We sell science kits to schools and through one large toy retailer, which reopens the price every year. Teachers ask for a wooden robot that children build themselves and that then really walks on two legs, so the class can see how turning becomes stepping. It should have a face and arms, and its head should move as it walks, without a drive or control of its own.

It is built at a school desk and walks on tables and smooth floors indoors. Children will pick it up by whatever is nearest. A piece knocked off should go back on by hand. The cells are ordinary household ones, changed without tools, and there must be an on-off switch whose working can be seen. Processes and suppliers are open.

| Need | Target or limit |
|---|---|
| Volume | 20,000 kits a year |
| Cost ex works, without cells | €4.50 at most |
| Walking speed | 1 m of level table in 30 s or less |
| Supply | 3 V, about 0.5 W on average while walking |
| Running time on one set of cells | 6 h or more |
| Mass with cells | 160 g at most |
| Space swept while walking, height × length × width | 185 × 140 × 90 mm at most |
| Standing | stays up at any point of its stride on a 5° slope |
| Handling | carries its own weight when held by the head or by one leg |
| Building | 90 min or less, by hand with one screwdriver; no glue or soldering by the child |
| Standards | EN 71-1 and EN IEC 62115, age 8 and over |

The designer's answer:

**One motor, two legs**

The supply target comes first. A small toy gear motor draws about 0.15 A running free at 3 V, which is 0.45 W. Two of them, one per leg, would take 0.9 W before lifting anything, and would need a board to keep them in step. The price does not carry that either. So one gear motor with a shaft out of both sides drives two cranks, half a turn apart.

Each crank has to make a foot step. A four-bar leg does it well but adds a rocker and a pivot on each side. I prefer a leg that hangs on the crank pin and has a long slot sliding on a fixed rod higher up. The one plate is both link and guide.

The rod goes 55.5 mm above the shaft, because the motor stands upright and its own shaft ends 53 mm up, 1.5 mm below the rod. With a crank radius of 9.5 mm the leg swings 9.7° each way when the pin is level. The sole is then 87.8 mm from the rod and moves 87.8 × sin 9.7° = 14.8 mm each way, so a turn walks about 59 mm without slip. The foot rises 19 mm against the torso.

Lifting 160 g on that crank takes 0.16 × 9.81 × 0.0095 = 0.015 N m. The 1:48 gear motor is rated at 0.015 N m, stalls at 0.04 and runs free at 90 rpm. Under that load it turns at 90 × (1 − 0.015/0.04) = 56 rpm, or 55 mm/s. The 1:120 version is stronger, but it runs free at only 36 rpm and needs about 33 s for the metre. I take 1:48. On a very grippy floor I estimate peaks of 0.031 N m as the feet change over, still to be tested.

**Standing on one foot**

The legs stand 28 mm either side of the middle, so a plain foot 10 mm wide leaves the weight hanging 23 mm inside its edge. Swinging the cells across as ballast would mean moving 46 g of a 125 g robot: 23 × 125/46 = 62 mm each way, far outside the 90 mm width. Instead two bars reach inward from each foot and end 18 mm past the middle. The left and right bars share the same ground, but the cranks keep them moving around each other. As they pass, one foot is 19 mm higher and leaves 10 mm between them.

Each foot touches the floor on two toes and on the ankle lock, a triangle that reaches 30 mm fore and aft at the robot's middle. The cells hang on the back and bring the centre of mass about 10 mm behind the shaft: (46 × 23 + 7.5 × 21)/125. The torso's lean adds about 3 mm, and a 5° slope about 77 × tan 5° = 7 mm. That makes 20 mm. With the feet spread, the front foot's rear bar is the edge, 27 mm behind the shaft, so 7 mm is left. Just before that the torso leans further back, which leaves less. The rail is 95 mm long. With the feet spread the robot measures 122 mm, so the length limit leaves little to add.

**Wood that holds without glue**

All 25 wooden shapes, 56 pieces in all, come from one 2.5 mm plywood, laser-cut and left bare. A cutting die would be quicker, but its slot width is fixed, while plywood varies from batch to batch. With a laser the measured thickness goes into the cutting file and there is no tooling to pay off. Slots are 0.08 mm narrower than the sheet and 0.2 mm shorter than the tab, with bowed ends, so the tab's corners bite even where the sheet is thin.

The torso is two upright plates with the gearbox between them, tied by a floor, a top tie, two motor straps and two rod carriers. Two 2 mm pins hold the gearbox in the straps.

The cranks must bring the legs out past the torso and the head, so each is a stack: two hub washers, a hub plate, two web plates and a disc. Two wooden keys join the hub plate to the outer layers and a tapping screw draws the stack on to the shaft. The washers are not keyed, so the hub plate alone passes the torque. At stall its hole sees about 7 MPa. This is the first place that will wear if children hold the legs still. The screw's clamping helps, but how long the hole lasts stays open: it must be tested at stall, and if it works loose, a second keyed hub plate must replace the outer washer, on longer keys with heads only 1.5 mm deep, which clear the peg on the gearbox. The shaft carries 1.6 N at the leg, 17 mm beyond the start of its flats, about 3 MPa.

The legs run on nylon shoulder washers, one on the crank pin and one on the rod. The barrel is 2.9 mm long and the sheet 2.5 mm, so the pin is simply pushed home and 0.4 mm of side play is left. Four wooden spacers on each end of the rod keep the leg parallel to the crank. The rod is cut to 64 mm and ends 0.4 mm inside its collars, which costs them as much of their grip; at 75 mm its bare ends would stand 5 mm outside them, where a child could be hurt. If a leg jams at stall, the pin pushes with 0.04/0.0095 = 4.2 N and the rod takes 1.7 N, 12 mm out from its carrier: 26 MPa in steel.

**A head that the shoulders rock**

A fixed head would be simpler, but the brief wants it to move. The legs' tops already rise and fall by 19 mm, so I put a cap on each, reaching in under the head. At the top of its stroke a cap stands 6.5 mm above the head's underside and tips the head 20°; it falls on to 25°, where it lies on the torso's round tops. The head is pressed on a neck plate that rocks in a 4 mm slot of the top tie. A foot on the neck keeps it captive when the robot is lifted by the head. A dovetailed gate closes the way in.

**Cells, leads and the order of building**

At about 0.2 A, AAA alkaline cells last some 4 h and AA cells about twice that, so I take two AA cells in a bought holder with a knife switch, stuck to the back plate with foam tape. The holder is open, so the cells come out by hand, and the bare blade shows whether it is on: both needs are met. Its leads come soldered to the motor, which saves the child the iron. They are pinched in a notch in the back plate that keeps pull off the tabs. Both ends are on the torso, so nothing flexes.

The child straps the motor and stands it in the back plate, then sticks on the holder. The head is built with its neck, tie and gate, and is pressed in by the tie. Next come the carriers, front plate, floor and rod. The cranks are pressed together on the bench, put on the shaft and screwed before the legs cover the screws. Pulling two collars, and the crank pin out of its disc, frees a leg again.

**Against the brief**

- Speed: met on paper, 18 s for the metre without slip; to be tested.
- Supply: 3 V met. Power is 0.45 W free and 0.75 W while lifting. At the 0.2 A taken for the cells the mean is 0.6 W, a fifth above the target: missed on paper. It is to be tested, and unless the mean proves lower, a motor that draws less when running free must be found.
- Running time: to be tested.
- Mass: met; counted piece by piece it comes to 137 g, against 160 g. The 125 g in the sums above is an estimate; 137 g brings the centre of mass about 1 mm forward.
- Space: met, 166 mm high with the head tipped, 122 mm long, and 80 mm wide over the swinging head.
- Slope: met on paper with the feet spread, where I expect it to rock back at about 10°. The moment just before, with its greater lean, has still to be worked out, and the rest of the stride is to be tested.
- Handling: to be tested. The neck's foot, the crank pin and, when a foot is held, the ankle lock carry the weight by their shape, but the head's tabs hold by grip alone, and so do the pins and collars when the robot hangs sideways from a leg. I expect a side push of about 9 N to pull the head off, and it presses back on.
- Building: no glue or soldering, one screwdriver; the 90 min are to be tested with children.
- Standards: missed, because the open switch has no fuse behind it. Before release a resettable fuse must go between the holder's two cells, at some cost in money and voltage. Its place has to be worked out with the holder's maker, since the switch blade itself now links the cells, and so has its rating, which must let the 0.25 A of lifting through and is then to be tested. The model has no fuse. The rest of the standards is to be tested.
- Volume: not shown yet. Laser cutting and catalogue parts need no tooling, but 20,000 kits are 1.12 million wooden pieces a year, and the cutter's capacity must be confirmed.
- Cost: not costed, so the €4.50 is open. One motor, one sheet thickness, no tooling and catalogue hardware serve it; laser time, bought parts and packing must be priced before release.

design.py (build123d, millimetres) builds the pieces and their assembly, and ends with product, the parts list, where each made piece names the folder of its shop programs. Its other words: bodies: what moves as one, the first standing still; joins: how the copies of a body hold; joints: a tree, each at 0 in the pose drawn; holds_by: the pair that keeps a setting, or hand, or load; stops: copies that meet at the end of a range; loops: pins that close a linkage; couples: gears, screws, belts and cables; followers: pushed along until they touch; cables: drawn only; order: each copy with the way it comes from, and how far; show: about six seconds of the product at work; along: threaded on before the wire is fixed; pushed: stays until it is moved on; yearly: how many are made in a year; spec: the ratings, loads, sizes and flows of such a product; drives: what moves each axis; balances: it walks, flies, swims or balances. Part 1 of 2:

FILE: design.py
"""Plywood walking robot kit: one gear motor, two cranks, two slotted legs and a head that the shoulders rock.

x points rearward, y to the robot's right, z up. Torso heights count from the output shaft, leg heights from the crank pin.
"""
import math

from build123d import *


# Plywood and its joints
PLY = 2.5  # set to the measured thickness of each batch, so that the slots keep their grip
GRIP = 0.08  # a slot is this much narrower than the sheet that is pressed into it
BITE = 0.2  # its sides are this much shorter than the tab, whose corners crush into the bowed ends and hold on thin sheet too
SLOT_BOW = 0.5
LEAD_IN = 0.4  # chamfer on the corners of tabs and at the mouths of notches
SMALL_TAB = 5
WIDE_TAB = 10

# Steel axles and their push-on collars
AXLE_D = 2
AXLE_GRIP = 0.1  # holes that hold an axle are this much smaller
AXLE_PLAY = 0.5  # holes that slip over an axle are this much larger
AXLE_CHAMFER = 0.2
ROD_LENGTH = 64  # ends just inside its collars
MOTOR_PIN_LENGTH = 30
CRANK_PIN_LENGTH, CRANK_PIN_HEAD_D, CRANK_PIN_HEAD_H = 12, 4, 0.8
COLLAR_D, COLLAR_LENGTH, COLLAR_EDGE = 5, 3, 0.4

# Leg bushes, M2 nylon shoulder washers: each leg runs on two, and the pin's head and the rod's collar are pressed home against them
LEG_BUSH_BORE, LEG_BUSH_D, LEG_BUSH_BARREL = 2.1, 3, 2.9
LEG_BUSH_FLANGE_D, LEG_BUSH_FLANGE_T = 5, 0.5  # keeps the leg off the crank disc and the spacers
LEG_BUSH_PLAY = 0.25  # in the leg's hole and slot

# TT gear motor 1:48, outside
CASE_W, CASE_T = 22.5, 18.8
CASE_NOSE, CASE_END = 11.3, 26.3  # from the shaft to the nose and to the motor's face
CASE_NOSE_R, CASE_EDGE = 5, 0.5
CRADLE_END, CRADLE_T, CRADLE_R = 37, 17.2, 3
MOUNT_AT, MOUNT_PITCH, MOUNT_D = 20.6, 17.5, 3
LUG_AT, LUG_W, LUG_T = 14.3, 5.4, 3
PEG_D, PEG_H = 4, 2
DIMPLE_AT, DIMPLE_D, DIMPLE_DEPTH = 8, 1.8, 0.5  # at the corners of the nose
HOOK_AT, HOOK_L, HOOK_W = 34, 2, 5
BAND_FROM, BAND_W, BAND_T = 31, 9, 0.8
SHAFT_D, SHAFT_FLATS, SHAFT_LENGTH, SHAFT_CHAMFER = 5.4, 3.6, 36.8, 0.3
SHAFT_SHOULDER = 11  # the flats begin this far from the middle
SHAFT_BORE_D, SHAFT_BORE_DEPTH = 1.9, 7

# TT gear motor, inside; spans run along the shaft from the parting plane
CASE_WALL, RUN_PLAY = 1.2, 0.1
MOUNT_BOSS_D, SHAFT_BOSS_D, PIN_BOSS_D = 5, 8, 4
CASE_SCREW_AT, CASE_SCREW_PITCH = 23.8, 13
CASE_SCREW_D, CASE_SCREW_LENGTH, CASE_SCREW_HEAD_D, CASE_SCREW_HEAD_H = 1.7, 14, 3.2, 1.3
MODULE, PRESSURE_ANGLE, BACKLASH = 0.5, 20, 0.06
PINION_TEETH, CROWN_TEETH, PINION_SHIFT = 8, 24, 0.4
FAST_TEETH, FAST_SHIFT = (9, 36), 0.4  # first spur stage
SLOW_TEETH, SLOW_SHIFT = (15, 30), 0.15  # second and third spur stage
GEAR_CENTRES = MODULE * sum(SLOW_TEETH) / 2
GEAR_PIN_LENGTH = 17.6
CROWN_D, CROWN_BACK, CROWN_FACE = 13.2, -4.3, 1
CROWN_TOOTH_ROOT, CROWN_TOOTH_TIP = 1, 0.2  # tooth thickness
FAST_SPAN, MIDDLE_SPAN, OUTPUT_SPAN = (-1.2, 0.8), (3, 4.8), (5.1, 8)
PINION_FROM, PINION_LENGTH = 16.6, 4

# Its 130-size motor; places run along the rotor from the output shaft
CAN_D, CAN_FLATS, CAN_LENGTH, CAN_WALL = 20.2, 15.1, 20, 0.5
END_CAP_LENGTH, END_CAP_WALL = 4.7, 1
BUSH_D, BUSH_LENGTH = 6, 2
MAGNET_FROM, MAGNET_LENGTH, MAGNET_BORE, MAGNET_ARC = 29, 15, 13.4, 90
POLES, ROTOR_D, ROTOR_FROM, ROTOR_LENGTH = 3, 12.6, 32, 9
ROTOR_HUB_D, POLE_W, SHOE_T, SHOE_GAP = 4, 1.6, 0.9, 1.8
COIL_T, COIL_FROM, COIL_TO = 1.4, 2.1, 4.8
COMMUTATOR_D, COMMUTATOR_FROM = 3.2, 45
BRUSH_AT, BRUSH_W, BRUSH_T, BRUSH_PRESS = 48, 2, 0.3, 0.1
TERMINAL_PITCH, TERMINAL_OUT = 11.5, 10.5
CAN_END = CASE_END + CAN_LENGTH
MOTOR_END = CAN_END + END_CAP_LENGTH

# Torso
TORSO_W, WAIST_W = 32, 20
TORSO_BOTTOM, WAIST_TOP, DOME_Z = -13.5, 14.5, 62
CORNER_R = 2
EAR_Y, EAR_D = 13.5, 13.5
ROD_Z = 55.5
TIE_Z, TIE_W = 72.5, 19
LEAD_NOTCH_Z, LEAD_NOTCH_FROM, LEAD_NOTCH_W = 66.7, 12, 1.4  # in the right edge, just above the holder; it pinches both leads
FLOOR_L = 32
CASE_PLAY = 0.3  # of the gearbox between the plates and the straps, and of its lug in the floor
STRIP_W = 10  # motor straps and rod carriers
SPACER_D, SPACERS = 10, 4  # spacers on each side
BAY = CASE_W + CASE_PLAY
WALL_X = (BAY + PLY) / 2
STRAP_Y = (CASE_T + CASE_PLAY + PLY) / 2
STRAP_Z = MOUNT_AT - (MOUNT_D - AXLE_D) / 2  # the torso's weight lays the pins low in the gearbox's holes

# Cranks
CRANK_R, CRANK_D, CRANK_FLATS = 9.5, 26.5, 13
HUB_WASHER_D = 13
HUB_WASHERS, HUB_PLATES, WEB_PLATES = 2, 1, 2  # layers of each crank, under its disc
KEY_R = 8
KEY_HEAD_W = 7.5
SPARE_HOLE_D, SCREW_RECESS_D = 3, 7
SCREW_D, SCREW_LENGTH, SCREW_HEAD_D, SCREW_HEAD_H = 2.3, 10, 4.4, 1.9  # pan-head screw for plastics, in the TT shaft's 1.9 bore
SCREW_HOLE_D = 2.6
HUB_Y = SHAFT_SHOULDER + HUB_WASHERS * PLY
WEB_Y = HUB_Y + HUB_PLATES * PLY
DISC_Y = WEB_Y + WEB_PLATES * PLY
CRANK_FACE_Y = DISC_Y + PLY
CARRIER_Y = CRANK_FACE_Y - SPACERS * PLY - PLY / 2

# Legs, with their arms
RETAINER_Y = CRANK_FACE_Y + LEG_BUSH_FLANGE_T + LEG_BUSH_BARREL
LEG_Y = RETAINER_Y - LEG_BUSH_BARREL / 2
LEG_W, LEG_TOP, LEG_BOTTOM = 20, 73.5, -25
LEG_TAB = 15
GUIDE_FROM, GUIDE_TO, GUIDE_W = 35, 70, LEG_BUSH_D + LEG_BUSH_PLAY
ARM_W, UPPER_ARM_ANGLE, FOREARM_ANGLE, FOREARM_Z = 10, 33, 20, 34
ELBOW_R, CROOK_R = 12.5, 3.5
CLAW_REACH, CLAW_D, CLAW_BORE, CLAW_MOUTH, CLAW_ANGLE = 29, 13, 7.5, 90, 14
CAP_OUTER_W, CAP_INNER_W, CAP_DEPTH, CAP_LIP, CAP_R = 21.5, 13.5, 14, 1.5, 2.5

# Feet; across them, sizes count inward from the middle of the leg
RAIL_L, RAIL_W, RAIL_R = 95, 10, 3
PAD_L, PAD_W, PAD_R = 11, 10, 1
BAR_L, BAR_H = 41, 7.5
TOE_L, TOE_H = 2, 1.5
LOCK_OUT, LOCK_TOP, LOCK_R = 8, -15, 3.5
JAW_PLAY = 0.2  # above the rail, so that the lock's tab finds its slot
BAR_X = (RAIL_L - PAD_L) / 2
RAIL_Z = LEG_BOTTOM - PLY / 2
SOLE_Z = RAIL_Z - BAR_H / 2 - TOE_H

# Neck and head; head heights count from the middle of its floor
NECK_W, NECK_H, NECK_TAB = 18.5, 4.5, 14
NECK_GAP = 4  # width of the tie's slot and height of the neck's notches, which ride on its ends
NECK_PLAY = 0.3  # fore and aft, each way
GATE_FLARE = 1.2  # of each flank of the dovetail
NECK_SLOT = NECK_TAB + 2 * NECK_PLAY
CHIN = NECK_GAP / 2 + NECK_H  # from the rocking axis, in the middle of the tie, to the head's underside
ROCK = math.degrees(math.acos((TORSO_W / 2 - CHIN) / (TIE_Z - DOME_Z)))  # each way, until the head lies on the torso's round tops
HEAD_D, HEAD_W, HEAD_WALL_H, HEAD_R = 32, 44, 36, 0.5
FACE_X, CHEEK_Y = 13, 19
EYE_D, EYE_Z = 13, 25
EYE_PITCH, EYE_PEG_W = 22, 3
HEAD_MID = (PLY + HEAD_WALL_H) / 2

# Holder for two AA cells, with its knife switch
HOLDER_Z = 36.5
HOLDER_L, HOLDER_W, HOLDER_H, HOLDER_R = 58, 32, 14, 5
HOLDER_END, HOLDER_BASE, HOLDER_SIDE = 1.6, 1.3, 1.1
LIP_H, NOTCH_H, NOTCH_L, SLIT_L = 11.6, 5.5, 15.5, 2.6
RIB_T, RIB_H, GUSSET_L = 0.6, 3, 10
CELL_D, CELL_LENGTH, CELL_EDGE, CELL_NUB_D, CELL_NUB_H = 14.3, 50.3, 0.4, 5.1, 1.2  # IEC LR6
CELL_PITCH = 15
EYELET_D, EYELET_BORE, EYELET_FLANGE_D, EYELET_FLANGE_H = 3, 1.8, 6.5, 0.6
PLUS_RIM_D, MINUS_RIM_D, EYELET_RIM_H, EYELET_SPLITS = 4.5, 6.5, 0.3, 6  # rolled over outside the end walls
EYELET_SEAT_D, EYELET_SEAT_DEPTH = 7.5, 0.3
CELL_CAP_D, CELL_SEAM = 9, 0.3  # the minus cap, and the seam round it
SPRING_WIRE, SPRING_TURNS, SPRING_D, SPRING_TOP_D = 0.5, 3, 6.4, 3.4  # conical, so that the turns nest; 1.6 N/mm
SPRING_FREE = 6  # free length: it presses with 3.8 N on the shortest LR6 cell (49.2) and 5.9 N on the longest (50.5)
JAW_D, JAW_T, JAW_LIP_L, JAW_LIP_W, JAW_LIP_ANGLE = 8, 0.3, 2, 4, 30  # the switch's fixed contact
JAW_GRIP = 0.04  # on the eyelet's flange
BLADE_L, BLADE_W, BLADE_T = 31, 6, 0.4
STOP_SIZE = 1.5
TAG_W = 2.4
RED_EXIT, BLACK_EXIT = (-3.5, 3.8), (-11, 2.4)  # where the leads leave the lower end, across and above the base
TAPE_L, TAPE_W, TAPE_T = 50, 20, 1
LEAD_D, LEAD_HOLE_D = 1.5, 1.8
CELL_H = HOLDER_BASE + CELL_D / 2
HOLDER_INSIDE = HOLDER_L / 2 - HOLDER_END
CONTACT_AT = HOLDER_INSIDE - BLADE_T - EYELET_FLANGE_H
SPRING_FITTED = 2 * CONTACT_AT - CELL_LENGTH
BLADE_SHUT = math.degrees(math.acos((BLADE_W + EYELET_D) / 2 / CELL_PITCH))  # from straight back, until it meets the other eyelet

CRANK_ANGLE = 7
HEAD_ROLL = 9.6
BLADE_ANGLE = 51  # open
LEFT, RIGHT = -1, 1


def sin(angle):
    return math.sin(math.radians(angle))


def cos(angle):
    return math.cos(math.radians(angle))


def polar(radius, angle):
    return Vector(radius * cos(angle), radius * sin(angle))


def mortise(tab, turned=False):
    """The slot for a tab: tight on the sheet and on the tab's corners, with bowed ends."""
    x, y = (tab - BITE) / 2, (PLY - GRIP) / 2
    with BuildSketch() as slot:
        with BuildLine():
            Line((-x, -y), (x, -y))
            ThreePointArc((x, -y), (x + SLOT_BOW, 0), (x, y))
            Line((x, y), (-x, y))
            ThreePointArc((-x, y), (-x - SLOT_BOW, 0), (-x, -y))
        make_face()
    return slot.sketch.rotate(Axis.Z, 90 if turned else 0)


def tenon(length, width):
    """A strip with chamfered corners; what stands out of a plate is its tab."""
    with BuildSketch() as strip:
        Rectangle(length, width)
        chamfer(strip.vertices(), LEAD_IN)
    return strip.sketch


def halving_notch():
    """Tight on the sheet, with a flared mouth at the origin; it runs toward +x."""
    half = (PLY - GRIP) / 2
    with BuildSketch() as notch:
        Polygon((0, -half - LEAD_IN), (LEAD_IN, -half), (PAD_W / 2, -half), (PAD_W / 2, half), (LEAD_IN, half), (0, half + LEAD_IN), align=None)
    return notch.sketch


def two_flats(diameter, flats):
    """A circle with two flats, which face along y."""
    with BuildSketch() as outline:
        Circle(diameter / 2)
        Rectangle(2 * diameter, flats, mode=Mode.INTERSECT)
    return outline.sketch


# ---------------------------------------------------------------- Torso

def make_torso_plate():
    with BuildPart() as plate:
        with BuildSketch() as outline:
            with Locations((0, WAIST_TOP)):
                Rectangle(TORSO_W, DOME_Z - WAIST_TOP, align=(Align.CENTER, Align.MIN))
            fillet(outline.vertices().group_by(Axis.Y)[0], CORNER_R)
            with Locations((0, DOME_Z)):
                Circle(TORSO_W / 2)
            with Locations((0, ROD_Z)), GridLocations(2 * EAR_Y, 0, 2, 1):
                Circle(EAR_D / 2)
            with Locations((0, TORSO_BOTTOM)):
                Rectangle(WAIST_W, WAIST_TOP - TORSO_BOTTOM, align=(Align.CENTER, Align.MIN))
                add(tenon(WIDE_TAB, 2 * PLY))
            with Locations((0, TIE_Z)):
                add(mortise(WIDE_TAB), mode=Mode.SUBTRACT)
            with Locations(*[(side * y, z) for side in (LEFT, RIGHT) for y, z in ((CARRIER_Y, ROD_Z), (STRAP_Y, STRAP_Z))]):
                add(mortise(SMALL_TAB, turned=True), mode=Mode.SUBTRACT)
            with Locations((LEAD_NOTCH_FROM + TORSO_W / 2, LEAD_NOTCH_Z)):
                SlotOverall(TORSO_W, LEAD_NOTCH_W, mode=Mode.SUBTRACT)
        extrude(amount=PLY / 2, both=True)
    return plate.part


def make_torso_floor():
    with BuildPart() as floor:
        with BuildSketch():
            RectangleRounded(FLOOR_L, WAIST_W, CORNER_R)
            with GridLocations(2 * WALL_X, 0, 2, 1):
                add(mortise(WIDE_TAB, turned=True), mode=Mode.SUBTRACT)
            Rectangle(LUG_W + CASE_PLAY, LUG_T + CASE_PLAY, mode=Mode.SUBTRACT)  # takes the gearbox's lug
        extrude(amount=PLY / 2, both=True)
    return floor.part


def dovetail(inset=0):
    """The way from the neck's slot to the tie's right edge."""
    inner, outer = NECK_SLOT / 2 + GATE_FLARE - inset, NECK_SLOT / 2 - inset
    with BuildSketch() as outline:
        Polygon((-inner, NECK_GAP / 2), (inner, NECK_GAP / 2), (outer, TIE_W / 2), (-outer, TIE_W / 2), align=None)
    return outline.sketch


def make_top_tie():
    with BuildPart() as tie:
        with BuildSketch():
            Rectangle(BAY, TIE_W)
            add(tenon(BAY + 2 * PLY, WIDE_TAB))
            Rectangle(NECK_SLOT, NECK_GAP, mode=Mode.SUBTRACT)  # the neck rocks in it
            add(dovetail(GRIP / 2), mode=Mode.SUBTRACT)  # the neck slides in here
        extrude(amount=PLY / 2, both=True)
    return tie.part


def make_tie_gate():  # pinched flush into the tie behind the neck
    with BuildPart() as gate:
        with BuildSketch() as outline:
            add(dovetail())
            chamfer(outline.vertices(), LEAD_IN)
        extrude(amount=PLY / 2, both=True)
    return gate.part


def make_motor_strap():
    with BuildPart() as strap:
        with BuildSketch():
            Rectangle(BAY, STRIP_W)
            add(tenon(BAY + 2 * PLY, SMALL_TAB))
            with GridLocations(MOUNT_PITCH, 0, 2, 1):
                Circle((AXLE_D - AXLE_GRIP) / 2, mode=Mode.SUBTRACT)
        extrude(amount=PLY / 2, both=True)
    return strap.part


def make_rod_carrier():
    with BuildPart() as carrier:
        with BuildSketch():
            Rectangle(BAY, STRIP_W)
            add(tenon(BAY + 2 * PLY, SMALL_TAB))
            Circle((AXLE_D - AXLE_GRIP) / 2, mode=Mode.SUBTRACT)
        extrude(amount=PLY / 2, both=True)
    return carrier.part


def make_rod_spacer():
    with BuildPart() as spacer:
        with BuildSketch():
            Circle(SPACER_D / 2)
            Circle((AXLE_D + AXLE_PLAY) / 2, mode=Mode.SUBTRACT)
        extrude(amount=PLY / 2, both=True)
    return spacer.part


# ---------------------------------------------------------------- Neck and head

def make_neck():
    """Fast in the head's floor and loose in the tie: it rocks on its lower shoulders, and its foot keeps it captive. Its origin lies on the rocking axis."""
    with BuildPart() as neck:
        with BuildSketch():
            with Locations((0, CHIN)):
                Rectangle(NECK_W, NECK_H, align=(Align.CENTER, Align.MAX))
                add(tenon(NECK_TAB, 2 * PLY))
            Rectangle(NECK_TAB, NECK_GAP)
            with Locations((0, -(NECK_GAP + PLY) / 2)):  # foot
                add(tenon(NECK_W, PLY))
        extrude(amount=PLY / 2, both=True)
    return neck.part


def head_lid():
    """The outline of the head's top and floor, with a slot for each wall."""
    with BuildSketch() as lid:
        RectangleRounded(HEAD_D, HEAD_W, HEAD_R)
        with GridLocations(2 * FACE_X, 0, 2, 1):
            add(mortise(SMALL_TAB, turned=True), mode=Mode.SUBTRACT)
        with GridLocations(0, 2 * CHEEK_Y, 1, 2):
            add(mortise(SMALL_TAB), mode=Mode.SUBTRACT)
    return lid.sketch


def head_wall(width):
    """The outline of a wall of the head, with a tab above and below."""
    with BuildSketch() as wall:
        Rectangle(width, HEAD_WALL_H)
        add(tenon(SMALL_TAB, HEAD_WALL_H + 2 * PLY))
    return wall.sketch


def make_head_top():
    with BuildPart() as top:
        extrude(head_lid(), amount=PLY / 2, both=True)
    return top.part


def make_head_floor():
    with BuildPart() as floor:
        extrude(head_lid(), amount=PLY / 2, both=True)
        extrude(mortise(NECK_TAB), amount=PLY, both=True, mode=Mode.SUBTRACT)
    return floor.part


def make_head_back():
    with BuildPart() as back:
        extrude(head_wall(HEAD_W), amount=PLY / 2, both=True)
    return back.part


def make_head_face():
    with BuildPart() as face:
        extrude(head_wall(HEAD_W), amount=PLY / 2, both=True)
        with BuildSketch():  # slots for the eye pegs
            with Locations((0, EYE_Z - HEAD_MID)), GridLocations(EYE_PITCH, 0, 2, 1):
                add(mortise(EYE_PEG_W))
        extrude(amount=PLY, both=True, mode=Mode.SUBTRACT)
    return face.part


def make_head_side():
    with BuildPart() as side:
        extrude(head_wall(2 * FACE_X - PLY), amount=PLY / 2, both=True)
    return side.part


def make_eye():
    with BuildPart() as eye:
        with BuildSketch():
            Circle(EYE_D / 2)
            add(mortise(EYE_PEG_W), mode=Mode.SUBTRACT)
        extrude(amount=PLY / 2, both=True)
    return eye.part


def make_eye_peg():  # its end is the pupil
    with BuildPart() as peg:
        extrude(tenon(2 * PLY, EYE_PEG_W), amount=PLY / 2, both=True)
    return peg.part


# ---------------------------------------------------------------- Cranks; the pin lies toward -x

def shaft_hole():
    """A tight hole for the TT gear motor's shaft, 5.4 with flats 3.6 apart."""
    return two_flats(SHAFT_D - GRIP, SHAFT_FLATS - GRIP).rotate(Axis.Z, 90)


def keyed_disc():
    """The crank's round outline with its two key slots."""
    with BuildSketch() as disc:
        Circle(CRANK_D / 2)
        with GridLocations(0, 2 * KEY_R, 1, 2):
            add(mortise(SMALL_TAB), mode=Mode.SUBTRACT)
    return disc.sketch


def make_hub_washer():
    with BuildPart() as washer:
        with BuildSketch():
            Circle(HUB_WASHER_D / 2)
            add(shaft_hole(), mode=Mode.SUBTRACT)
        extrude(amount=PLY / 2, both=True)
    return washer.part


def make_crank_hub_plate():
    with BuildPart() as plate:
        with BuildSketch():
            add(keyed_disc())
            Rectangle(CRANK_FLATS, 2 * CRANK_D, mode=Mode.INTERSECT)  # the flats leave room for the pin's collar
            add(shaft_hole(), mode=Mode.SUBTRACT)
        extrude(amount=PLY / 2, both=True)
    return plate.part


def make_crank_web_plate():
    with BuildPart() as plate:
        with BuildSketch():
            add(keyed_disc())
            Rectangle(CRANK_FLATS, 2 * CRANK_D, mode=Mode.INTERSECT)
            Circle(SCREW_HOLE_D / 2, mode=Mode.SUBTRACT)
        extrude(amount=PLY / 2, both=True)
    return plate.part


def make_crank_disc():
    with BuildPart() as disc:
        with BuildSketch():
            add(keyed_disc())
            Circle(SCREW_RECESS_D / 2, mode=Mode.SUBTRACT)
            with Locations((-CRANK_R, 0)):
                Circle((AXLE_D - AXLE_GRIP) / 2, mode=Mode.SUBTRACT)
            with Locations((CRANK_R, 0)):
                Circle(SPARE_HOLE_D / 2, mode=Mode.SUBTRACT)
        extrude(amount=PLY / 2, both=True)
    return disc.part


def make_crank_key():
    """Its head stops behind the hub plate, and its shank ends flush with the disc."""
    with BuildPart() as key:
        with BuildSketch():
            with Locations((0, (CRANK_FACE_Y - HUB_Y - PLY) / 2)):
                add(tenon(SMALL_TAB, CRANK_FACE_Y - HUB_Y + PLY))
            Rectangle(KEY_HEAD_W, PLY, align=(Align.CENTER, Align.MAX))  # head
        extrude(amount=PLY / 2, both=True)
    return key.part


# ---------------------------------------------------------------- Legs and feet

def make_leg():
    """Leg, bent arm and claw in one plate; its origin is the crank pin."""
    forearm, upper_arm = Axis((0, FOREARM_Z, 0), polar(1, FOREARM_ANGLE)), polar(1, UPPER_ARM_ANGLE - 90)
    wrist, half_arm = forearm.position - forearm.direction * CLAW_REACH, polar(ARM_W / 2, FOREARM_ANGLE + 90)
    shoulder = Vector(LEG_W / 2, LEG_TOP)
    armpit = shoulder - Vector(0, ARM_W / sin(UPPER_ARM_ANGLE))
    elbow = Axis(shoulder, upper_arm).intersect(Axis(wrist - half_arm, forearm.direction))
    crook = Axis(armpit, upper_arm).intersect(Axis(wrist + half_arm, forearm.direction))
    with BuildPart() as leg:
        with BuildSketch() as outline:
            Polygon(wrist - half_arm, elbow, shoulder, armpit, crook, wrist + half_arm, align=None)
            fillet(outline.vertices().sort_by_distance(elbow)[0], ELBOW_R)
            fillet(outline.vertices().sort_by_distance(crook)[0], CROOK_R)
            with Locations((0, LEG_BOTTOM)):
                Rectangle(LEG_W, LEG_TOP - LEG_BOTTOM, align=(Align.CENTER, Align.MIN))
                add(tenon(LEG_TAB, 2 * PLY))
            with Locations((0, LEG_TOP)):
                add(tenon(WIDE_TAB, 2 * PLY))
            with Locations(wrist):
                Circle(CLAW_D / 2)
                Circle(CLAW_BORE / 2, mode=Mode.SUBTRACT)
                Polygon((0, 0), *[polar(CLAW_D, 180 + CLAW_ANGLE + way * CLAW_MOUTH / 2) for way in (-1, 1)], align=None, mode=Mode.SUBTRACT)
            with Locations((0, (GUIDE_FROM + GUIDE_TO) / 2)):
                SlotOverall(GUIDE_TO - GUIDE_FROM, GUIDE_W, rotation=90, mode=Mode.SUBTRACT)
            Circle((LEG_BUSH_D + LEG_BUSH_PLAY) / 2, mode=Mode.SUBTRACT)
            with Locations((0, LOCK_TOP - SMALL_TAB / 2)):
                add(mortise(SMALL_TAB, turned=True), mode=Mode.SUBTRACT)
        extrude(amount=PLY / 2, both=True)
    return leg.part


def make_shoulder_cap():
    """It reaches inward under the head and tips it over at each step."""
    outer = -PLY / 2 - CAP_LIP
    inner = outer + CAP_DEPTH
    with BuildPart() as cap:
        with BuildSketch() as outline:
            Polygon((-CAP_OUTER_W / 2, outer), (CAP_OUTER_W / 2, outer), (CAP_INNER_W / 2, inner), (-CAP_INNER_W / 2, inner), align=None)
            fillet(outline.vertices(), CAP_R)
            add(mortise(WIDE_TAB), mode=Mode.SUBTRACT)
        extrude(amount=PLY / 2, both=True)
    return cap.part


def make_foot_rail():
    with BuildPart() as rail:
        with BuildSketch() as outline:
            Rectangle(RAIL_L, RAIL_W)
            with Locations((0, (RAIL_W + PAD_W) / 2)), GridLocations(2 * BAR_X, 0, 2, 1):
                Rectangle(PAD_L, PAD_W)
            fillet(outline.vertices().group_by(Axis.Y)[0], RAIL_R)
            fillet(outline.vertices().group_by(Axis.Y)[-1], PAD_R)
            with Locations((0, RAIL_W / 2 + PAD_W)), GridLocations(2 * BAR_X, 0, 2, 1):
                add(halving_notch(), rotation=-90, mode=Mode.SUBTRACT)
            add(mortise(LEG_TAB), mode=Mode.SUBTRACT)
        extrude(amount=PLY / 2, both=True)
    return rail.part


def make_foot_bar():
    with BuildPart() as bar:
        with BuildSketch():
            Rectangle(BAR_L, BAR_H, align=(Align.MIN, Align.CENTER))
            with Locations((BAR_L, -BAR_H / 2)):  # the foot stands on two toes and the ankle lock
                Rectangle(TOE_L, TOE_H, align=(Align.MAX, Align.MAX))
            add(halving_notch(), mode=Mode.SUBTRACT)
        extrude(amount=PLY / 2, both=True)
    return bar.part


def make_ankle_lock():
    """Its tab is pressed into the leg, and its jaw holds the rail up from below."""
    with BuildPart() as lock:
        with BuildSketch() as outline:
            with Locations((-LOCK_OUT, SOLE_Z - RAIL_Z)):
                Rectangle(LOCK_OUT + PLY / 2, LOCK_TOP - SOLE_Z, align=(Align.MIN, Align.MIN))
            fillet(outline.vertices().group_by(Axis.Y)[-1].sort_by(Axis.X)[0], LOCK_R)
            with Locations((0, -PLY / 2)):
                Rectangle(RAIL_W, PLY + JAW_PLAY, align=(Align.CENTER, Align.MIN), mode=Mode.SUBTRACT)
            Rectangle(PLY, LOCK_TOP - SMALL_TAB - RAIL_Z, align=(Align.CENTER, Align.MIN), mode=Mode.SUBTRACT)
            chamfer(outline.vertices().group_by(Axis.X)[-1].sort_by(Axis.Y)[1:], LEAD_IN)
        extrude(amount=PLY / 2, both=True)
    return lock.part


# ---------------------------------------------------------------- Bought hardware

def axle(length):
    with BuildPart() as pin:
        Cylinder(AXLE_D / 2, length, align=(Align.CENTER, Align.CENTER, Align.MIN))
        chamfer(pin.edges().filter_by(GeomType.CIRCLE), AXLE_CHAMFER)
    return pin.part


def make_guide_rod():
    return axle(ROD_LENGTH)


def make_motor_pin():
    return axle(MOTOR_PIN_LENGTH)


def make_crank_pin():
    with BuildPart() as pin:
        Cylinder(AXLE_D / 2, CRANK_PIN_LENGTH, align=(Align.CENTER, Align.CENTER, Align.MAX))
        Cylinder(CRANK_PIN_HEAD_D / 2, CRANK_PIN_HEAD_H, align=(Align.CENTER, Align.CENTER, Align.MIN))
        rims = pin.edges().filter_by(GeomType.CIRCLE).sort_by(Axis.Z)
        chamfer([rims[0], rims[-1]], AXLE_CHAMFER)
    return pin.part


def make_collar():
    with BuildPart() as collar:
        Cylinder(COLLAR_D / 2, COLLAR_LENGTH, align=(Align.CENTER, Align.CENTER, Align.MIN))
        fillet(collar.edges().filter_by(GeomType.CIRCLE), COLLAR_EDGE)
        Hole((AXLE_D - AXLE_GRIP) / 2)
        chamfer(collar.edges(Select.LAST).filter_by(GeomType.CIRCLE).sort_by(SortBy.LENGTH)[:2], AXLE_CHAMFER)
    return collar.part


def make_leg_bush():
    with BuildPart() as bush:
        Cylinder(LEG_BUSH_D / 2, LEG_BUSH_FLANGE_T + LEG_BUSH_BARREL, align=(Align.CENTER, Align.CENTER, Align.MIN))
        chamfer(bush.edges().sort_by(Axis.Z)[-1], AXLE_CHAMFER)
        Cylinder(LEG_BUSH_FLANGE_D / 2, LEG_BUSH_FLANGE_T, align=(Align.CENTER, Align.CENTER, Align.MIN))
        Hole(LEG_BUSH_BORE / 2)
    return bush.part


def pan_screw(d, length, head_d, head_h):
    """A pointed pan-head screw with a cross recess; the shank points to -z."""
    with BuildPart() as screw:
        Cylinder(head_d / 2, head_h, align=(Align.CENTER, Align.CENTER, Align.MIN))
        fillet(screw.edges().sort_by(Axis.Z)[-1], head_h / 2)
        Cylinder(d / 2, length, align=(Align.CENTER, Align.CENTER, Align.MAX))
        chamfer(screw.edges().sort_by(Axis.Z)[0], d / 3)
        with Locations((0, 0, head_h)), PolarLocations(0, 2, angular_range=180):
            Box(d, d / 4, head_h, mode=Mode.SUBTRACT)
    return screw.part


def make_crank_screw():
    return pan_screw(SCREW_D, SCREW_LENGTH, SCREW_HEAD_D, SCREW_HEAD_H)


# ---------------------------------------------------------------- TT gear motor, bought whole; the shaft is z, the motor lies toward +x

def gear_outline(teeth, shift):
    """Involute teeth, the first on +x."""
    pitch_r = MODULE * teeth / 2
    base_r, root_r, tip_r = pitch_r * cos(PRESSURE_ANGLE), pitch_r + MODULE * (shift - 1.25), pitch_r + MODULE * (shift + 0.9)
    thickness = MODULE * (math.pi / 2 + 2 * shift * math.tan(math.radians(PRESSURE_ANGLE))) - BACKLASH

    def involute(r):
        angle = math.acos(min(base_r / r, 1))
        return math.tan(angle) - angle

    flank = [(r, math.degrees(thickness / 2 / pitch_r + involute(pitch_r) - involute(r))) for r in (root_r, (root_r + tip_r) / 2, tip_r)]
    with BuildSketch() as gear:
        with BuildLine():
            for k in range(teeth):
                rise, fall, following = ([polar(r, 360 * n / teeth + way * half) for r, half in flank] for n, way in ((k, -1), (k, 1), (k + 1, -1)))
                ThreePointArc(*rise)
                Line(rise[-1], fall[-1])
                ThreePointArc(*fall[::-1])
                Line(fall[0], following[0])
        make_face()
    return gear.sketch


def spur(teeth, shift, start, end, turn=0):
    with BuildPart() as wheel:
        extrude(Pos(0, 0, start) * Rot(0, 0, turn) * gear_outline(teeth, shift), amount=end - start, dir=(0, 0, 1))
    return wheel.part


def can_outline(at, inset=0):
    """The motor's section, across x."""
    return Plane.YZ.offset(at) * two_flats(CAN_D - 2 * inset, CAN_FLATS - 2 * inset)


def gearbox_half(side):
    inside = CASE_T / 2 - CASE_WALL
    mounts = [(MOUNT_AT, way * MOUNT_PITCH / 2) for way in (-1, 1)]
    screws = [(CASE_SCREW_AT, way * CASE_SCREW_PITCH / 2) for way in (-1, 1)]
    with BuildPart() as case:
        with BuildSketch() as outline:
            with Locations((-CASE_NOSE, 0)):
                Rectangle(CASE_NOSE + CASE_END, CASE_W, align=(Align.MIN, Align.CENTER))
            fillet(outline.vertices().group_by(Axis.X)[0], CASE_NOSE_R)
        extrude(amount=CASE_T / 2, both=True)
        chamfer(case.edges().group_by(Axis.Z)[0] + case.edges().group_by(Axis.Z)[-1], CASE_EDGE)
        with BuildSketch():  # gear chamber
            add(outline.sketch)
            offset(amount=-CASE_WALL)
            with Locations(*mounts, *screws):
                Circle(MOUNT_BOSS_D / 2, mode=Mode.SUBTRACT)
            with Locations((MOUNT_AT, 0)), GridLocations(0, MOUNT_PITCH + MOUNT_BOSS_D, 1, 2):
                Rectangle(MOUNT_BOSS_D, MOUNT_BOSS_D, align=(Align.MIN, Align.CENTER), mode=Mode.SUBTRACT)
        extrude(amount=inside, both=True, mode=Mode.SUBTRACT)
        with BuildSketch(Plane.YZ.offset(CASE_END)):  # cradle for the motor
            RectangleRounded(CASE_W, CRADLE_T, CRADLE_R)
            add(two_flats(CAN_D, CAN_FLATS), mode=Mode.SUBTRACT)
        extrude(amount=CRADLE_END - CASE_END)
        with Locations((HOOK_AT, 0, side * (CRADLE_T + BAND_T) / 2)):
            Box(HOOK_L, HOOK_W, BAND_T)
        with BuildSketch():
            with Locations((-LUG_AT, 0)):
                Circle(LUG_W / 2)
                Rectangle(LUG_AT - CASE_NOSE, LUG_W, align=(Align.MIN, Align.CENTER))
                Circle(MOUNT_D / 2, mode=Mode.SUBTRACT)
        extrude(amount=LUG_T / 2, both=True)
        with Locations((0, 0, -inside)):  # bosses under the gears
            Cylinder(SHAFT_BOSS_D / 2, inside + FAST_SPAN[0] - RUN_PLAY, align=(Align.CENTER, Align.CENTER, Align.MIN))
        with Locations((GEAR_CENTRES, 0, -inside)):
            Cylinder(PIN_BOSS_D / 2, inside + CROWN_BACK - RUN_PLAY, align=(Align.CENTER, Align.CENTER, Align.MIN))
        with Locations((GEAR_CENTRES, 0, -CASE_T / 2)):
            Cylinder(PEG_D / 2, PEG_H, align=(Align.CENTER, Align.CENTER, Align.MAX))
        with Locations((-DIMPLE_AT, 0, side * CASE_T / 2)), GridLocations(0, 2 * DIMPLE_AT, 1, 2):
            Cylinder(DIMPLE_D / 2, 2 * DIMPLE_DEPTH, mode=Mode.SUBTRACT)
        Hole((SHAFT_D + RUN_PLAY) / 2)
        with Locations(*mounts):
            Hole(MOUNT_D / 2)
        with Locations((GEAR_CENTRES, 0)):
            Cylinder(AXLE_D / 2, GEAR_PIN_LENGTH, mode=Mode.SUBTRACT)
        with Locations(*[(x, y, CASE_T / 2) for x, y in screws]):
            CounterBoreHole(CASE_SCREW_D / 2, CASE_SCREW_HEAD_D / 2 + RUN_PLAY, CASE_SCREW_HEAD_H + RUN_PLAY, CASE_T - CASE_WALL)
        with Locations(Plane.YZ.offset(CASE_END)):
            Cylinder(BUSH_D / 2, 2 * BUSH_LENGTH, mode=Mode.SUBTRACT)
        split(bisect_by=Plane.XY, keep=Keep.TOP if side == RIGHT else Keep.BOTTOM)
    return case.part


def make_gearbox_left_half():
    return gearbox_half(LEFT)


def make_gearbox_right_half():
    return gearbox_half(RIGHT)


def make_gearbox_screw():
    return pan_screw(CASE_SCREW_D, CASE_SCREW_LENGTH, CASE_SCREW_HEAD_D, CASE_SCREW_HEAD_H)


def make_gear_pin():
    return axle(GEAR_PIN_LENGTH)


def make_output_shaft():
    with BuildPart() as shaft:
        extrude(two_flats(SHAFT_D, SHAFT_FLATS), amount=SHAFT_LENGTH / 2, both=True)
        chamfer(shaft.edges().group_by(Axis.Z)[0] + shaft.edges().group_by(Axis.Z)[-1], SHAFT_CHAMFER)
        Cylinder(SHAFT_D / 2, 2 * SHAFT_SHOULDER)
        add(spur(SLOW_TEETH[1], -SLOW_SHIFT, *OUTPUT_SPAN))
        with Locations(*[(0, 0, side * (SHAFT_LENGTH - SHAFT_BORE_DEPTH) / 2) for side in (LEFT, RIGHT)]):
            Cylinder(SHAFT_BORE_D / 2, SHAFT_BORE_DEPTH, mode=Mode.SUBTRACT)
    return shaft.part


def make_third_gear():  # turns on the gear pin
    with BuildPart() as gear:
        add(spur(SLOW_TEETH[1], -SLOW_SHIFT, *MIDDLE_SPAN))
        add(spur(SLOW_TEETH[0], SLOW_SHIFT, MIDDLE_SPAN[1], OUTPUT_SPAN[1]))
        with Locations((0, 0, MIDDLE_SPAN[0])):
            Cylinder(PIN_BOSS_D / 2, MIDDLE_SPAN[0] - FAST_SPAN[1] - RUN_PLAY, align=(Align.CENTER, Align.CENTER, Align.MAX))
        Hole((AXLE_D + RUN_PLAY) / 2)
    return gear.part


def make_second_gear():  # turns freely on the output shaft
    with BuildPart() as gear:
        add(spur(FAST_TEETH[1], -FAST_SHIFT, *FAST_SPAN))
        add(spur(SLOW_TEETH[0], SLOW_SHIFT, FAST_SPAN[1], MIDDLE_SPAN[1], turn=180))
        Hole((SHAFT_D + RUN_PLAY) / 2)
    return gear.part


def make_crown_gear():  # turns on the gear pin
    pitch_r, pitch_z = MODULE * CROWN_TEETH / 2, -MODULE * (PINION_TEETH / 2 + PINION_SHIFT)
    root_z, tip_z = pitch_z - 1.25 * MODULE, pitch_z + 0.9 * MODULE
    with BuildPart() as tooth:
        with BuildSketch(Plane.YZ.offset(pitch_r)):
            Polygon((-CROWN_TOOTH_ROOT / 2, root_z), (CROWN_TOOTH_ROOT / 2, root_z), (CROWN_TOOTH_TIP / 2, tip_z), (-CROWN_TOOTH_TIP / 2, tip_z), align=None)
        extrude(amount=CROWN_FACE / 2, both=True)
    with BuildPart() as gear:
        with Locations((0, 0, CROWN_BACK)):
            Cylinder(CROWN_D / 2, root_z - CROWN_BACK, align=(Align.CENTER, Align.CENTER, Align.MIN))
        with PolarLocations(0, CROWN_TEETH):
            add(tooth.part)
        add(spur(FAST_TEETH[0], FAST_SHIFT, root_z, FAST_SPAN[1]))
        Hole((AXLE_D + RUN_PLAY) / 2)
    return gear.part


def make_motor_pinion():
    with BuildPart() as pinion:
        add(spur(PINION_TEETH, PINION_SHIFT, 0, PINION_LENGTH, turn=180 / PINION_TEETH))
        Hole(AXLE_D / 2)
    return pinion.part


def make_motor_can():
    with BuildPart() as can:
        extrude(can_outline(CASE_END), amount=CAN_LENGTH)
        extrude(can_outline(CASE_END + CAN_WALL, CAN_WALL), amount=CAN_LENGTH, mode=Mode.SUBTRACT)
        with Locations(Plane.YZ.offset(CASE_END)):  # front bush
            Cylinder(BUSH_D / 2, BUSH_LENGTH, align=(Align.CENTER, Align.CENTER, Align.MAX))
            Hole((AXLE_D + RUN_PLAY) / 2)
    return can.part


def make_motor_magnet():
    with BuildPart() as magnet:
        with BuildSketch(Plane.YZ.offset(MAGNET_FROM)):
            Circle(CAN_D / 2 - CAN_WALL)
            Circle(MAGNET_BORE / 2, mode=Mode.SUBTRACT)
            Polygon((0, 0), polar(CAN_D, -MAGNET_ARC / 2), polar(CAN_D, MAGNET_ARC / 2), align=None, mode=Mode.INTERSECT)
        extrude(amount=MAGNET_LENGTH)
    return magnet.part


def make_motor_end_cap():
    with BuildPart() as cap:
        extrude(can_outline(CAN_END), amount=END_CAP_LENGTH)
        extrude(can_outline(CAN_END, END_CAP_WALL), amount=END_CAP_LENGTH - END_CAP_WALL, mode=Mode.SUBTRACT)
        with Locations(Plane.YZ.offset(MOTOR_END)):  # rear bush
            Cylinder(BUSH_D / 2, BUSH_LENGTH, align=(Align.CENTER, Align.CENTER, Align.MIN))
            Hole((AXLE_D + RUN_PLAY) / 2)
        with Locations((BRUSH_AT, 0, CAN_FLATS / 2)), GridLocations(0, TERMINAL_PITCH, 1, 2):  # the brushes' tabs come out here
            Box(BRUSH_W, BRUSH_T, CAN_FLATS / 2, mode=Mode.SUBTRACT)
    return cap.part


def make_motor_brush():  # a leaf on the commutator, in one with its solder tab
    leaf, tab = COMMUTATOR_D / 2 - BRUSH_PRESS, (TERMINAL_PITCH - BRUSH_T) / 2
    knee = CAN_FLATS / 2 - 2 * END_CAP_WALL
    with BuildPart() as brush:
        with BuildSketch(Plane.YZ):
            Polygon((leaf, -leaf), (leaf + BRUSH_T, -leaf), (leaf + BRUSH_T, knee - BRUSH_T), (tab + BRUSH_T, knee - BRUSH_T),
                    (tab + BRUSH_T, TERMINAL_OUT), (tab, TERMINAL_OUT), (tab, knee), (leaf, knee), align=None)
        extrude(amount=BRUSH_W / 2, both=True)
    return brush.part


def make_motor_rotor():  # shaft and three-pole stack, along z
    with BuildPart() as rotor:
        with BuildSketch(Plane.XY.offset(ROTOR_FROM)):
            Circle(ROTOR_D / 2)
            Circle(ROTOR_D / 2 - SHOE_T, mode=Mode.SUBTRACT)
            with PolarLocations(ROTOR_D / 2, POLES, start_angle=180 / POLES):
                Rectangle(ROTOR_HUB_D, SHOE_GAP, mode=Mode.SUBTRACT)
            with PolarLocations(0, POLES):
                Rectangle((ROTOR_D - SHOE_T) / 2, POLE_W, align=(Align.MIN, Align.CENTER))
            Circle(ROTOR_HUB_D / 2)
        extrude(amount=ROTOR_LENGTH)
        with Locations((0, 0, PINION_FROM)):
            Cylinder(AXLE_D / 2, MOTOR_END + BUSH_LENGTH - PINION_FROM, align=(Align.CENTER, Align.CENTER, Align.MIN))
        with Locations((0, 0, CASE_END + CAN_WALL + RUN_PLAY)):  # thrust sleeve
            Cylinder(COMMUTATOR_D / 2, ROTOR_FROM - CASE_END - CAN_WALL - RUN_PLAY, align=(Align.CENTER, Align.CENTER, Align.MIN))
    return rotor.part


def make_motor_winding():
    with BuildPart() as coil:
        with BuildSketch(Plane.YZ.offset(COIL_FROM)):
            with Locations((0, ROTOR_FROM + ROTOR_LENGTH / 2)):
                RectangleRounded(POLE_W + 2 * COIL_T, ROTOR_LENGTH + 2 * COIL_T, COIL_T)
                Rectangle(POLE_W, ROTOR_LENGTH, mode=Mode.SUBTRACT)
        extrude(amount=COIL_TO - COIL_FROM)
    return coil.part


def make_motor_commutator():
    with BuildPart() as commutator:
        Cylinder(COMMUTATOR_D / 2, MOTOR_END - END_CAP_WALL - RUN_PLAY - COMMUTATOR_FROM, align=(Align.CENTER, Align.CENTER, Align.MIN))
        Hole(AXLE_D / 2)
    return commutator.part


def make_motor_band():
    """The clear band that holds the motor in its cradle."""
    with BuildPart() as band:
        with BuildSketch(Plane.XZ) as outline:
            with Locations((BAND_FROM, 0)):
                Rectangle(MOTOR_END + BAND_T - BAND_FROM, CRADLE_T + 2 * BAND_T, align=(Align.MIN, Align.CENTER))
                fillet(outline.vertices().group_by(Axis.X)[-1], 2 * BAND_T)
                Rectangle(MOTOR_END - BAND_FROM, CRADLE_T, align=(Align.MIN, Align.CENTER), mode=Mode.SUBTRACT)
        extrude(amount=BAND_W / 2, both=True)
        with Locations((HOOK_AT, 0, 0)):
            Box(HOOK_L, HOOK_W, 2 * CRADLE_T, mode=Mode.SUBTRACT)
        with Locations(Plane.YZ.offset(MOTOR_END)):
            Cylinder(BUSH_D / 2, 2 * BUSH_LENGTH, mode=Mode.SUBTRACT)
    return band.part


# ---------------------------------------------------------------- Cell holder, bought whole; its base is z = 0, the switch lies toward +x, +y is the robot's left

def make_holder_tray():
    bed_r = HOLDER_W / 2 - HOLDER_SIDE - CELL_PITCH / 2
    with BuildPart() as tray:
        with BuildSketch(Plane.YZ):  # base, and side walls that curl over the cells
            Rectangle(HOLDER_W, CELL_H, align=(Align.CENTER, Align.MIN))
            with Locations((0, CELL_H)):
                SlotOverall(HOLDER_W, HOLDER_W - CELL_PITCH)
                SlotCenterToCenter(CELL_PITCH, 2 * bed_r, mode=Mode.SUBTRACT)
            with Locations((0, HOLDER_BASE)):
                Rectangle(HOLDER_W - 2 * HOLDER_SIDE, CELL_H - HOLDER_BASE, align=(Align.CENTER, Align.MIN), mode=Mode.SUBTRACT)
                Rectangle(HOLDER_W, HOLDER_BASE, align=(Align.CENTER, Align.MAX))
                Rectangle(RIB_T, RIB_H, align=(Align.CENTER, Align.MIN))
            Rectangle(HOLDER_W, LIP_H, align=(Align.CENTER, Align.MIN), mode=Mode.INTERSECT)
        extrude(amount=HOLDER_INSIDE, both=True)
        with Locations((0, 0, NOTCH_H)):  # finger notch, and slits that let the walls spring
            Box(NOTCH_L, HOLDER_W, HOLDER_H, align=(Align.CENTER, Align.CENTER, Align.MIN), mode=Mode.SUBTRACT)
            with GridLocations(2 * HOLDER_INSIDE - SLIT_L, 0, 2, 1):
                Box(SLIT_L, HOLDER_W, HOLDER_H, align=(Align.CENTER, Align.CENTER, Align.MIN), mode=Mode.SUBTRACT)
        with BuildSketch(Plane.YZ.offset(HOLDER_INSIDE), Plane.YZ.offset(-HOLDER_L / 2)) as end:
            Rectangle(HOLDER_W, HOLDER_H, align=(Align.CENTER, Align.MIN))
            fillet(end.vertices().group_by(Axis.Y)[-1], HOLDER_R)
            with Locations((0, CELL_H)), GridLocations(CELL_PITCH, 0, 2, 1):
                Circle(EYELET_D / 2, mode=Mode.SUBTRACT)
        extrude(amount=HOLDER_END)
        with BuildSketch(Plane.YZ.offset(HOLDER_L / 2), Plane.YZ.offset(-HOLDER_L / 2)):  # seats for the eyelets' rims
            with Locations((0, CELL_H)), GridLocations(CELL_PITCH, 0, 2, 1):
                Circle(EYELET_SEAT_D / 2)
        extrude(amount=EYELET_SEAT_DEPTH, both=True, mode=Mode.SUBTRACT)
        with BuildSketch(Plane.XZ):  # gussets between the cells; the upper one stays under the blade
            Polygon((-HOLDER_INSIDE, RIB_H), (GUSSET_L - HOLDER_INSIDE, RIB_H), (GUSSET_L - HOLDER_INSIDE, CELL_H), (-HOLDER_INSIDE, HOLDER_H), align=None)
            with Locations((HOLDER_INSIDE, RIB_H)):
                Rectangle(GUSSET_L, CELL_H - RIB_H - BLADE_W / 4, align=(Align.MAX, Align.MIN))
        extrude(amount=RIB_T / 2, both=True)
        with Locations((HOLDER_INSIDE, -(CELL_PITCH + BLADE_W) / 2, HOLDER_H - STOP_SIZE / 2)):  # stops the open blade
            Box(STOP_SIZE, STOP_SIZE, STOP_SIZE, align=(Align.MAX, Align.MAX, Align.MAX))
        with Locations((-HOLDER_INSIDE, 0, HOLDER_BASE)):  # the plus tag passes under the gusset
            Box(BLADE_T, 2 * RIB_T, CELL_H - HOLDER_BASE, align=(Align.MIN, Align.CENTER, Align.MIN), mode=Mode.SUBTRACT)
        with BuildSketch(Plane.YZ.offset(-HOLDER_INSIDE)):
            with Locations(RED_EXIT, BLACK_EXIT):
                Circle(LEAD_HOLE_D / 2)
        extrude(amount=-HOLDER_END, mode=Mode.SUBTRACT)
    return tray.part


def contact_eyelet(rim_d):
    """z = 0 is the end wall's inner face; the blade or a tag lies under the flange."""
    seat = EYELET_SEAT_DEPTH - HOLDER_END
    with BuildPart() as eyelet:
        with BuildSketch(Plane.XZ):
            Polygon((EYELET_BORE / 2, seat), (EYELET_D / 2, seat - EYELET_RIM_H), (rim_d / 2 - EYELET_RIM_H, seat - EYELET_RIM_H),
                    (rim_d / 2, seat), (EYELET_D / 2, seat), (EYELET_D / 2, BLADE_T), (EYELET_FLANGE_D / 2, BLADE_T),
                    (EYELET_FLANGE_D / 2, BLADE_T + EYELET_FLANGE_H), (EYELET_BORE / 2, BLADE_T + EYELET_FLANGE_H), align=None)
        revolve(axis=Axis.Z)
        with Locations((0, 0, seat)), PolarLocations(0, EYELET_SPLITS):  # the rim splits as it is rolled over
            Box(rim_d, EYELET_RIM_H, HOLDER_END, align=(Align.MIN, Align.CENTER, Align.MAX), mode=Mode.SUBTRACT)
    return eyelet.part


def make_holder_eyelet():
    return contact_eyelet(PLUS_RIM_D)

def make_holder_spring():
    """A conical spring, riveted on by an eyelet of its own; the cell squeezes it from SPRING_FREE to SPRING_FITTED, as drawn."""
    height = SPRING_FITTED - SPRING_WIRE / 2
    taper = math.degrees(math.atan((SPRING_D - SPRING_TOP_D) / 2 / height))
    coil = Helix(height / SPRING_TURNS, height, SPRING_D / 2, center=(0, 0, BLADE_T + EYELET_FLANGE_H), cone_angle=-taper).rotate(Axis.Z, 90)
    with BuildPart() as spring:
        with BuildSketch(Plane(coil @ 0, z_dir=coil % 0)):
            Circle(SPRING_WIRE / 2)
        sweep(path=coil, is_frenet=True)
        add(contact_eyelet(MINUS_RIM_D))
    return spring.part


def holder_tag(side, lead_exit):
    """A strip from that cell's lower eyelet to where its lead is soldered on."""
    tip = Vector(lead_exit[1] - CELL_H, -lead_exit[0] - side * CELL_PITCH / 2)
    with BuildPart() as tag:
        with BuildSketch():
            Circle(BLADE_W / 2)
            SlotCenterPoint(tip / 2, tip - tip.normalized() * TAG_W / 4, TAG_W)
            Circle(EYELET_D / 2, mode=Mode.SUBTRACT)
        extrude(amount=BLADE_T)
    return tag.part


def make_holder_plus_tag():
    return holder_tag(LEFT, RED_EXIT)


def make_holder_minus_tag():
    return holder_tag(RIGHT, BLACK_EXIT)


def make_switch_blade():
    with BuildPart() as blade:
        with BuildSketch():
            with Locations(((BLADE_L - BLADE_W / 2) / 2, 0)):
                SlotOverall(BLADE_L + BLADE_W / 2, BLADE_W)
            Circle((EYELET_D + RUN_PLAY) / 2, mode=Mode.SUBTRACT)
        extrude(amount=BLADE_T)
    return blade.part


def make_switch_jaw():
    """A ring pressed on the upper spring's eyelet, with a bent lip that leads the blade in under it."""
    with BuildPart() as jaw:
        with BuildSketch():
            Circle(JAW_D / 2)
            Rectangle(JAW_D / 2, JAW_LIP_W, align=(Align.MIN, Align.CENTER))
            Circle((EYELET_FLANGE_D - JAW_GRIP) / 2, mode=Mode.SUBTRACT)
        extrude(amount=JAW_T)
        with Locations(Location((JAW_D / 2, 0, 0), (0, -JAW_LIP_ANGLE, 0))):
            Box(JAW_LIP_L, JAW_LIP_W, JAW_T, align=(Align.MIN, Align.CENTER, Align.MIN))
    return jaw.part


def make_holder_tape():
    with BuildPart() as tape:
        Box(TAPE_L, TAPE_W, TAPE_T, align=(Align.CENTER, Align.CENTER, Align.MAX))
    return tape.part


def make_aa_cell():
    with BuildPart() as cell:
        Cylinder(CELL_D / 2, CELL_LENGTH - CELL_NUB_H, align=(Align.CENTER, Align.CENTER, Align.MIN))
        chamfer(cell.edges().filter_by(GeomType.CIRCLE), CELL_EDGE)
        Cylinder(CELL_NUB_D / 2, CELL_LENGTH, align=(Align.CENTER, Align.CENTER, Align.MIN))
        with BuildSketch():
            Circle(CELL_CAP_D / 2 + CELL_SEAM)
            Circle(CELL_CAP_D / 2, mode=Mode.SUBTRACT)
        extrude(amount=CELL_SEAM, mode=Mode.SUBTRACT)
    return cell.part


# ---------------------------------------------------------------- Places

SIDES = (LEFT, RIGHT)
LENGTHWISE = Rot(90, 0, 0)  # a plate upright, fore and aft; its z points left
CROSSWISE = Plane.YZ.location  # a plate upright, across the robot; its z points back


def turned(side):
    """The right side is the left one, turned half round."""
    return Rot(0, 0, 0 if side == LEFT else 180)


def leg_in_torso(side):
    """The leg hangs on its crank pin, and its slot points at the rod."""
    x, z = side * CRANK_R * cos(CRANK_ANGLE), -side * CRANK_R * sin(CRANK_ANGLE)
    return Pos(x, side * LEG_Y, z) * Rot(0, math.degrees(math.atan2(-x, ROD_Z - z)), 0)


FRONT_TOE = (leg_in_torso(RIGHT) * Pos(-BAR_X - PLY / 2, 0, SOLE_Z)).position
REAR_TOE = (leg_in_torso(LEFT) * Pos(BAR_X + PLY / 2, 0, SOLE_Z)).position
LEAN = math.degrees(math.atan2(REAR_TOE.Z - FRONT_TOE.Z, REAR_TOE.X - FRONT_TOE.X))
TORSO = Pos(0, 0, REAR_TOE.X * sin(LEAN) - REAR_TOE.Z * cos(LEAN)) * Rot(0, LEAN, 0)
LEG = {side: TORSO * leg_in_torso(side) for side in SIDES}
FOOT = {side: LEG[side] * turned(side) for side in SIDES}
CRANK = {side: TORSO * Rot(0, CRANK_ANGLE, 0) * turned(side) * LENGTHWISE for side in SIDES}  # z points outward
FLANK = {side: TORSO * turned(side) * LENGTHWISE for side in SIDES}  # z points outward
NECK = TORSO * Pos(0, 0, TIE_Z) * Rot(-HEAD_ROLL, 0, 0)
HEAD = NECK * Pos(0, 0, CHIN + PLY / 2)
GEARBOX = TORSO * Plane((0, 0, 0), x_dir=(0, 0, 1), z_dir=(0, 1, 0)).location
GEAR_PIN = GEARBOX * Pos(GEAR_CENTRES, 0, 0)
SLOW_RATIO, FAST_RATIO, CROWN_RATIO = -SLOW_TEETH[1] / SLOW_TEETH[0], -FAST_TEETH[1] / FAST_TEETH[0], CROWN_TEETH / PINION_TEETH
CROWN_ANGLE = CRANK_ANGLE * SLOW_RATIO ** 2 * FAST_RATIO
ROTOR = GEARBOX * CROSSWISE * Rot(0, 0, CROWN_ANGLE * CROWN_RATIO)
HOLDER = TORSO * Plane((WALL_X + PLY / 2 + TAPE_T, 0, HOLDER_Z), x_dir=(0, 0, 1), z_dir=(1, 0, 0)).location


def contact(end, side):
    """On the holder's upper (1) or lower (-1) end wall, in line with that side's cell; z points at the cell, x away from the base."""
    return HOLDER * Plane((end * HOLDER_INSIDE, -side * CELL_PITCH / 2, CELL_H), x_dir=(0, 0, 1), z_dir=(-end, 0, 0)).location


if __name__ == "__main__":
    torso_plate, motor_strap, rod_carrier, rod_spacer = make_torso_plate(), make_motor_strap(), make_rod_carrier(), make_rod_spacer()
    head_side, eye, eye_peg = make_head_side(), make_eye(), make_eye_peg()
    hub_washer, hub_plate, web_plate, disc, key = make_hub_washer(), make_crank_hub_plate(), make_crank_web_plate(), make_crank_disc(), make_crank_key()
    leg, cap, rail, bar, lock = make_leg(), make_shoulder_cap(), make_foot_rail(), make_foot_bar(), make_ankle_lock()
    motor_pin, crank_pin, collar, leg_bush, crank_screw = make_motor_pin(), make_crank_pin(), make_collar(), make_leg_bush(), make_crank_screw()
    case_screw, magnet, brush, winding = make_gearbox_screw(), make_motor_magnet(), make_motor_brush(), make_motor_winding()
    eyelet, spring, cell = make_holder_eyelet(), make_holder_spring(), make_aa_cell()
    ENDS = (-1, 1)

    assembly = Compound(children=[
        *[TORSO * Pos(end * WALL_X, 0, 0) * CROSSWISE * torso_plate for end in ENDS],  # Torso plate
        TORSO * Pos(0, 0, TORSO_BOTTOM - PLY / 2) * make_torso_floor(),  # Torso floor-1
        TORSO * Pos(0, 0, TIE_Z) * make_top_tie(),  # Top tie-1
        TORSO * Pos(0, 0, TIE_Z) * make_tie_gate(),  # Tie gate-1
        *[FLANK[side] * Pos(0, STRAP_Z, STRAP_Y) * motor_strap for side in SIDES],  # Motor strap
        *[FLANK[side] * Pos(0, ROD_Z, CARRIER_Y) * rod_carrier for side in SIDES],  # Rod carrier
        *[FLANK[side] * Pos(0, ROD_Z, CARRIER_Y + (k + 1) * PLY) * rod_spacer for side in SIDES for k in range(SPACERS)],  # Rod spacer
        FLANK[LEFT] * Pos(0, ROD_Z, -ROD_LENGTH / 2) * make_guide_rod(),  # Guide rod-1
        *[FLANK[LEFT] * Pos(end * MOUNT_PITCH / 2, STRAP_Z, -MOTOR_PIN_LENGTH / 2) * motor_pin for end in ENDS],  # Motor pin
        *[FLANK[side] * Pos(-side * end * MOUNT_PITCH / 2, STRAP_Z, STRAP_Y + PLY / 2) * collar for side in SIDES for end in ENDS],  # Collar
        *[FLANK[side] * Pos(0, ROD_Z, RETAINER_Y) * collar for side in SIDES],  # Collar
        *[CRANK[side] * Pos(-CRANK_R, 0, DISC_Y - COLLAR_LENGTH) * collar for side in SIDES],  # Collar
        *[FLANK[side] * Pos(0, ROD_Z, CRANK_FACE_Y) * leg_bush for side in SIDES],  # Leg bush
        *[CRANK[side] * Pos(-CRANK_R, 0, CRANK_FACE_Y) * leg_bush for side in SIDES],  # Leg bush
        NECK * LENGTHWISE * make_neck(),  # Neck-1
        HEAD * make_head_floor(),  # Head floor-1
        HEAD * Pos(0, 0, 2 * HEAD_MID) * make_head_top(),  # Head top-1
        HEAD * Pos(-FACE_X, 0, HEAD_MID) * CROSSWISE * make_head_face(),  # Head face-1
        HEAD * Pos(FACE_X, 0, HEAD_MID) * CROSSWISE * make_head_back(),  # Head back-1
        *[HEAD * Pos(0, side * CHEEK_Y, HEAD_MID) * LENGTHWISE * head_side for side in SIDES],  # Head side
        *[HEAD * Pos(-FACE_X - PLY, side * EYE_PITCH / 2, EYE_Z) * CROSSWISE * eye for side in SIDES],  # Eye
        *[HEAD * Pos(-FACE_X - PLY / 2, side * EYE_PITCH / 2, EYE_Z) * eye_peg for side in SIDES],  # Eye peg
        *[CRANK[side] * Pos(0, 0, SHAFT_SHOULDER + (k + 0.5) * PLY) * hub_washer for side in SIDES for k in range(HUB_WASHERS)],  # Hub washer
        *[CRANK[side] * Pos(0, 0, HUB_Y + (k + 0.5) * PLY) * hub_plate for side in SIDES for k in range(HUB_PLATES)],  # Crank hub plate
        *[CRANK[side] * Pos(0, 0, WEB_Y + (k + 0.5) * PLY) * web_plate for side in SIDES for k in range(WEB_PLATES)],  # Crank web plate
        *[CRANK[side] * Pos(0, 0, DISC_Y + PLY / 2) * disc for side in SIDES],  # Crank disc
        *[CRANK[side] * Pos(0, end * KEY_R, HUB_Y) * LENGTHWISE * key for side in SIDES for end in ENDS],  # Crank key
        *[CRANK[side] * Pos(0, 0, DISC_Y) * crank_screw for side in SIDES],  # Crank screw
        *[CRANK[side] * Pos(-CRANK_R, 0, RETAINER_Y) * crank_pin for side in SIDES],  # Crank pin
        *[LEG[side] * LENGTHWISE * leg for side in SIDES],  # Leg
        *[FOOT[side] * Pos(0, 0, LEG_TOP + PLY / 2) * cap for side in SIDES],  # Shoulder cap
        *[FOOT[side] * Pos(0, 0, RAIL_Z) * rail for side in SIDES],  # Foot rail
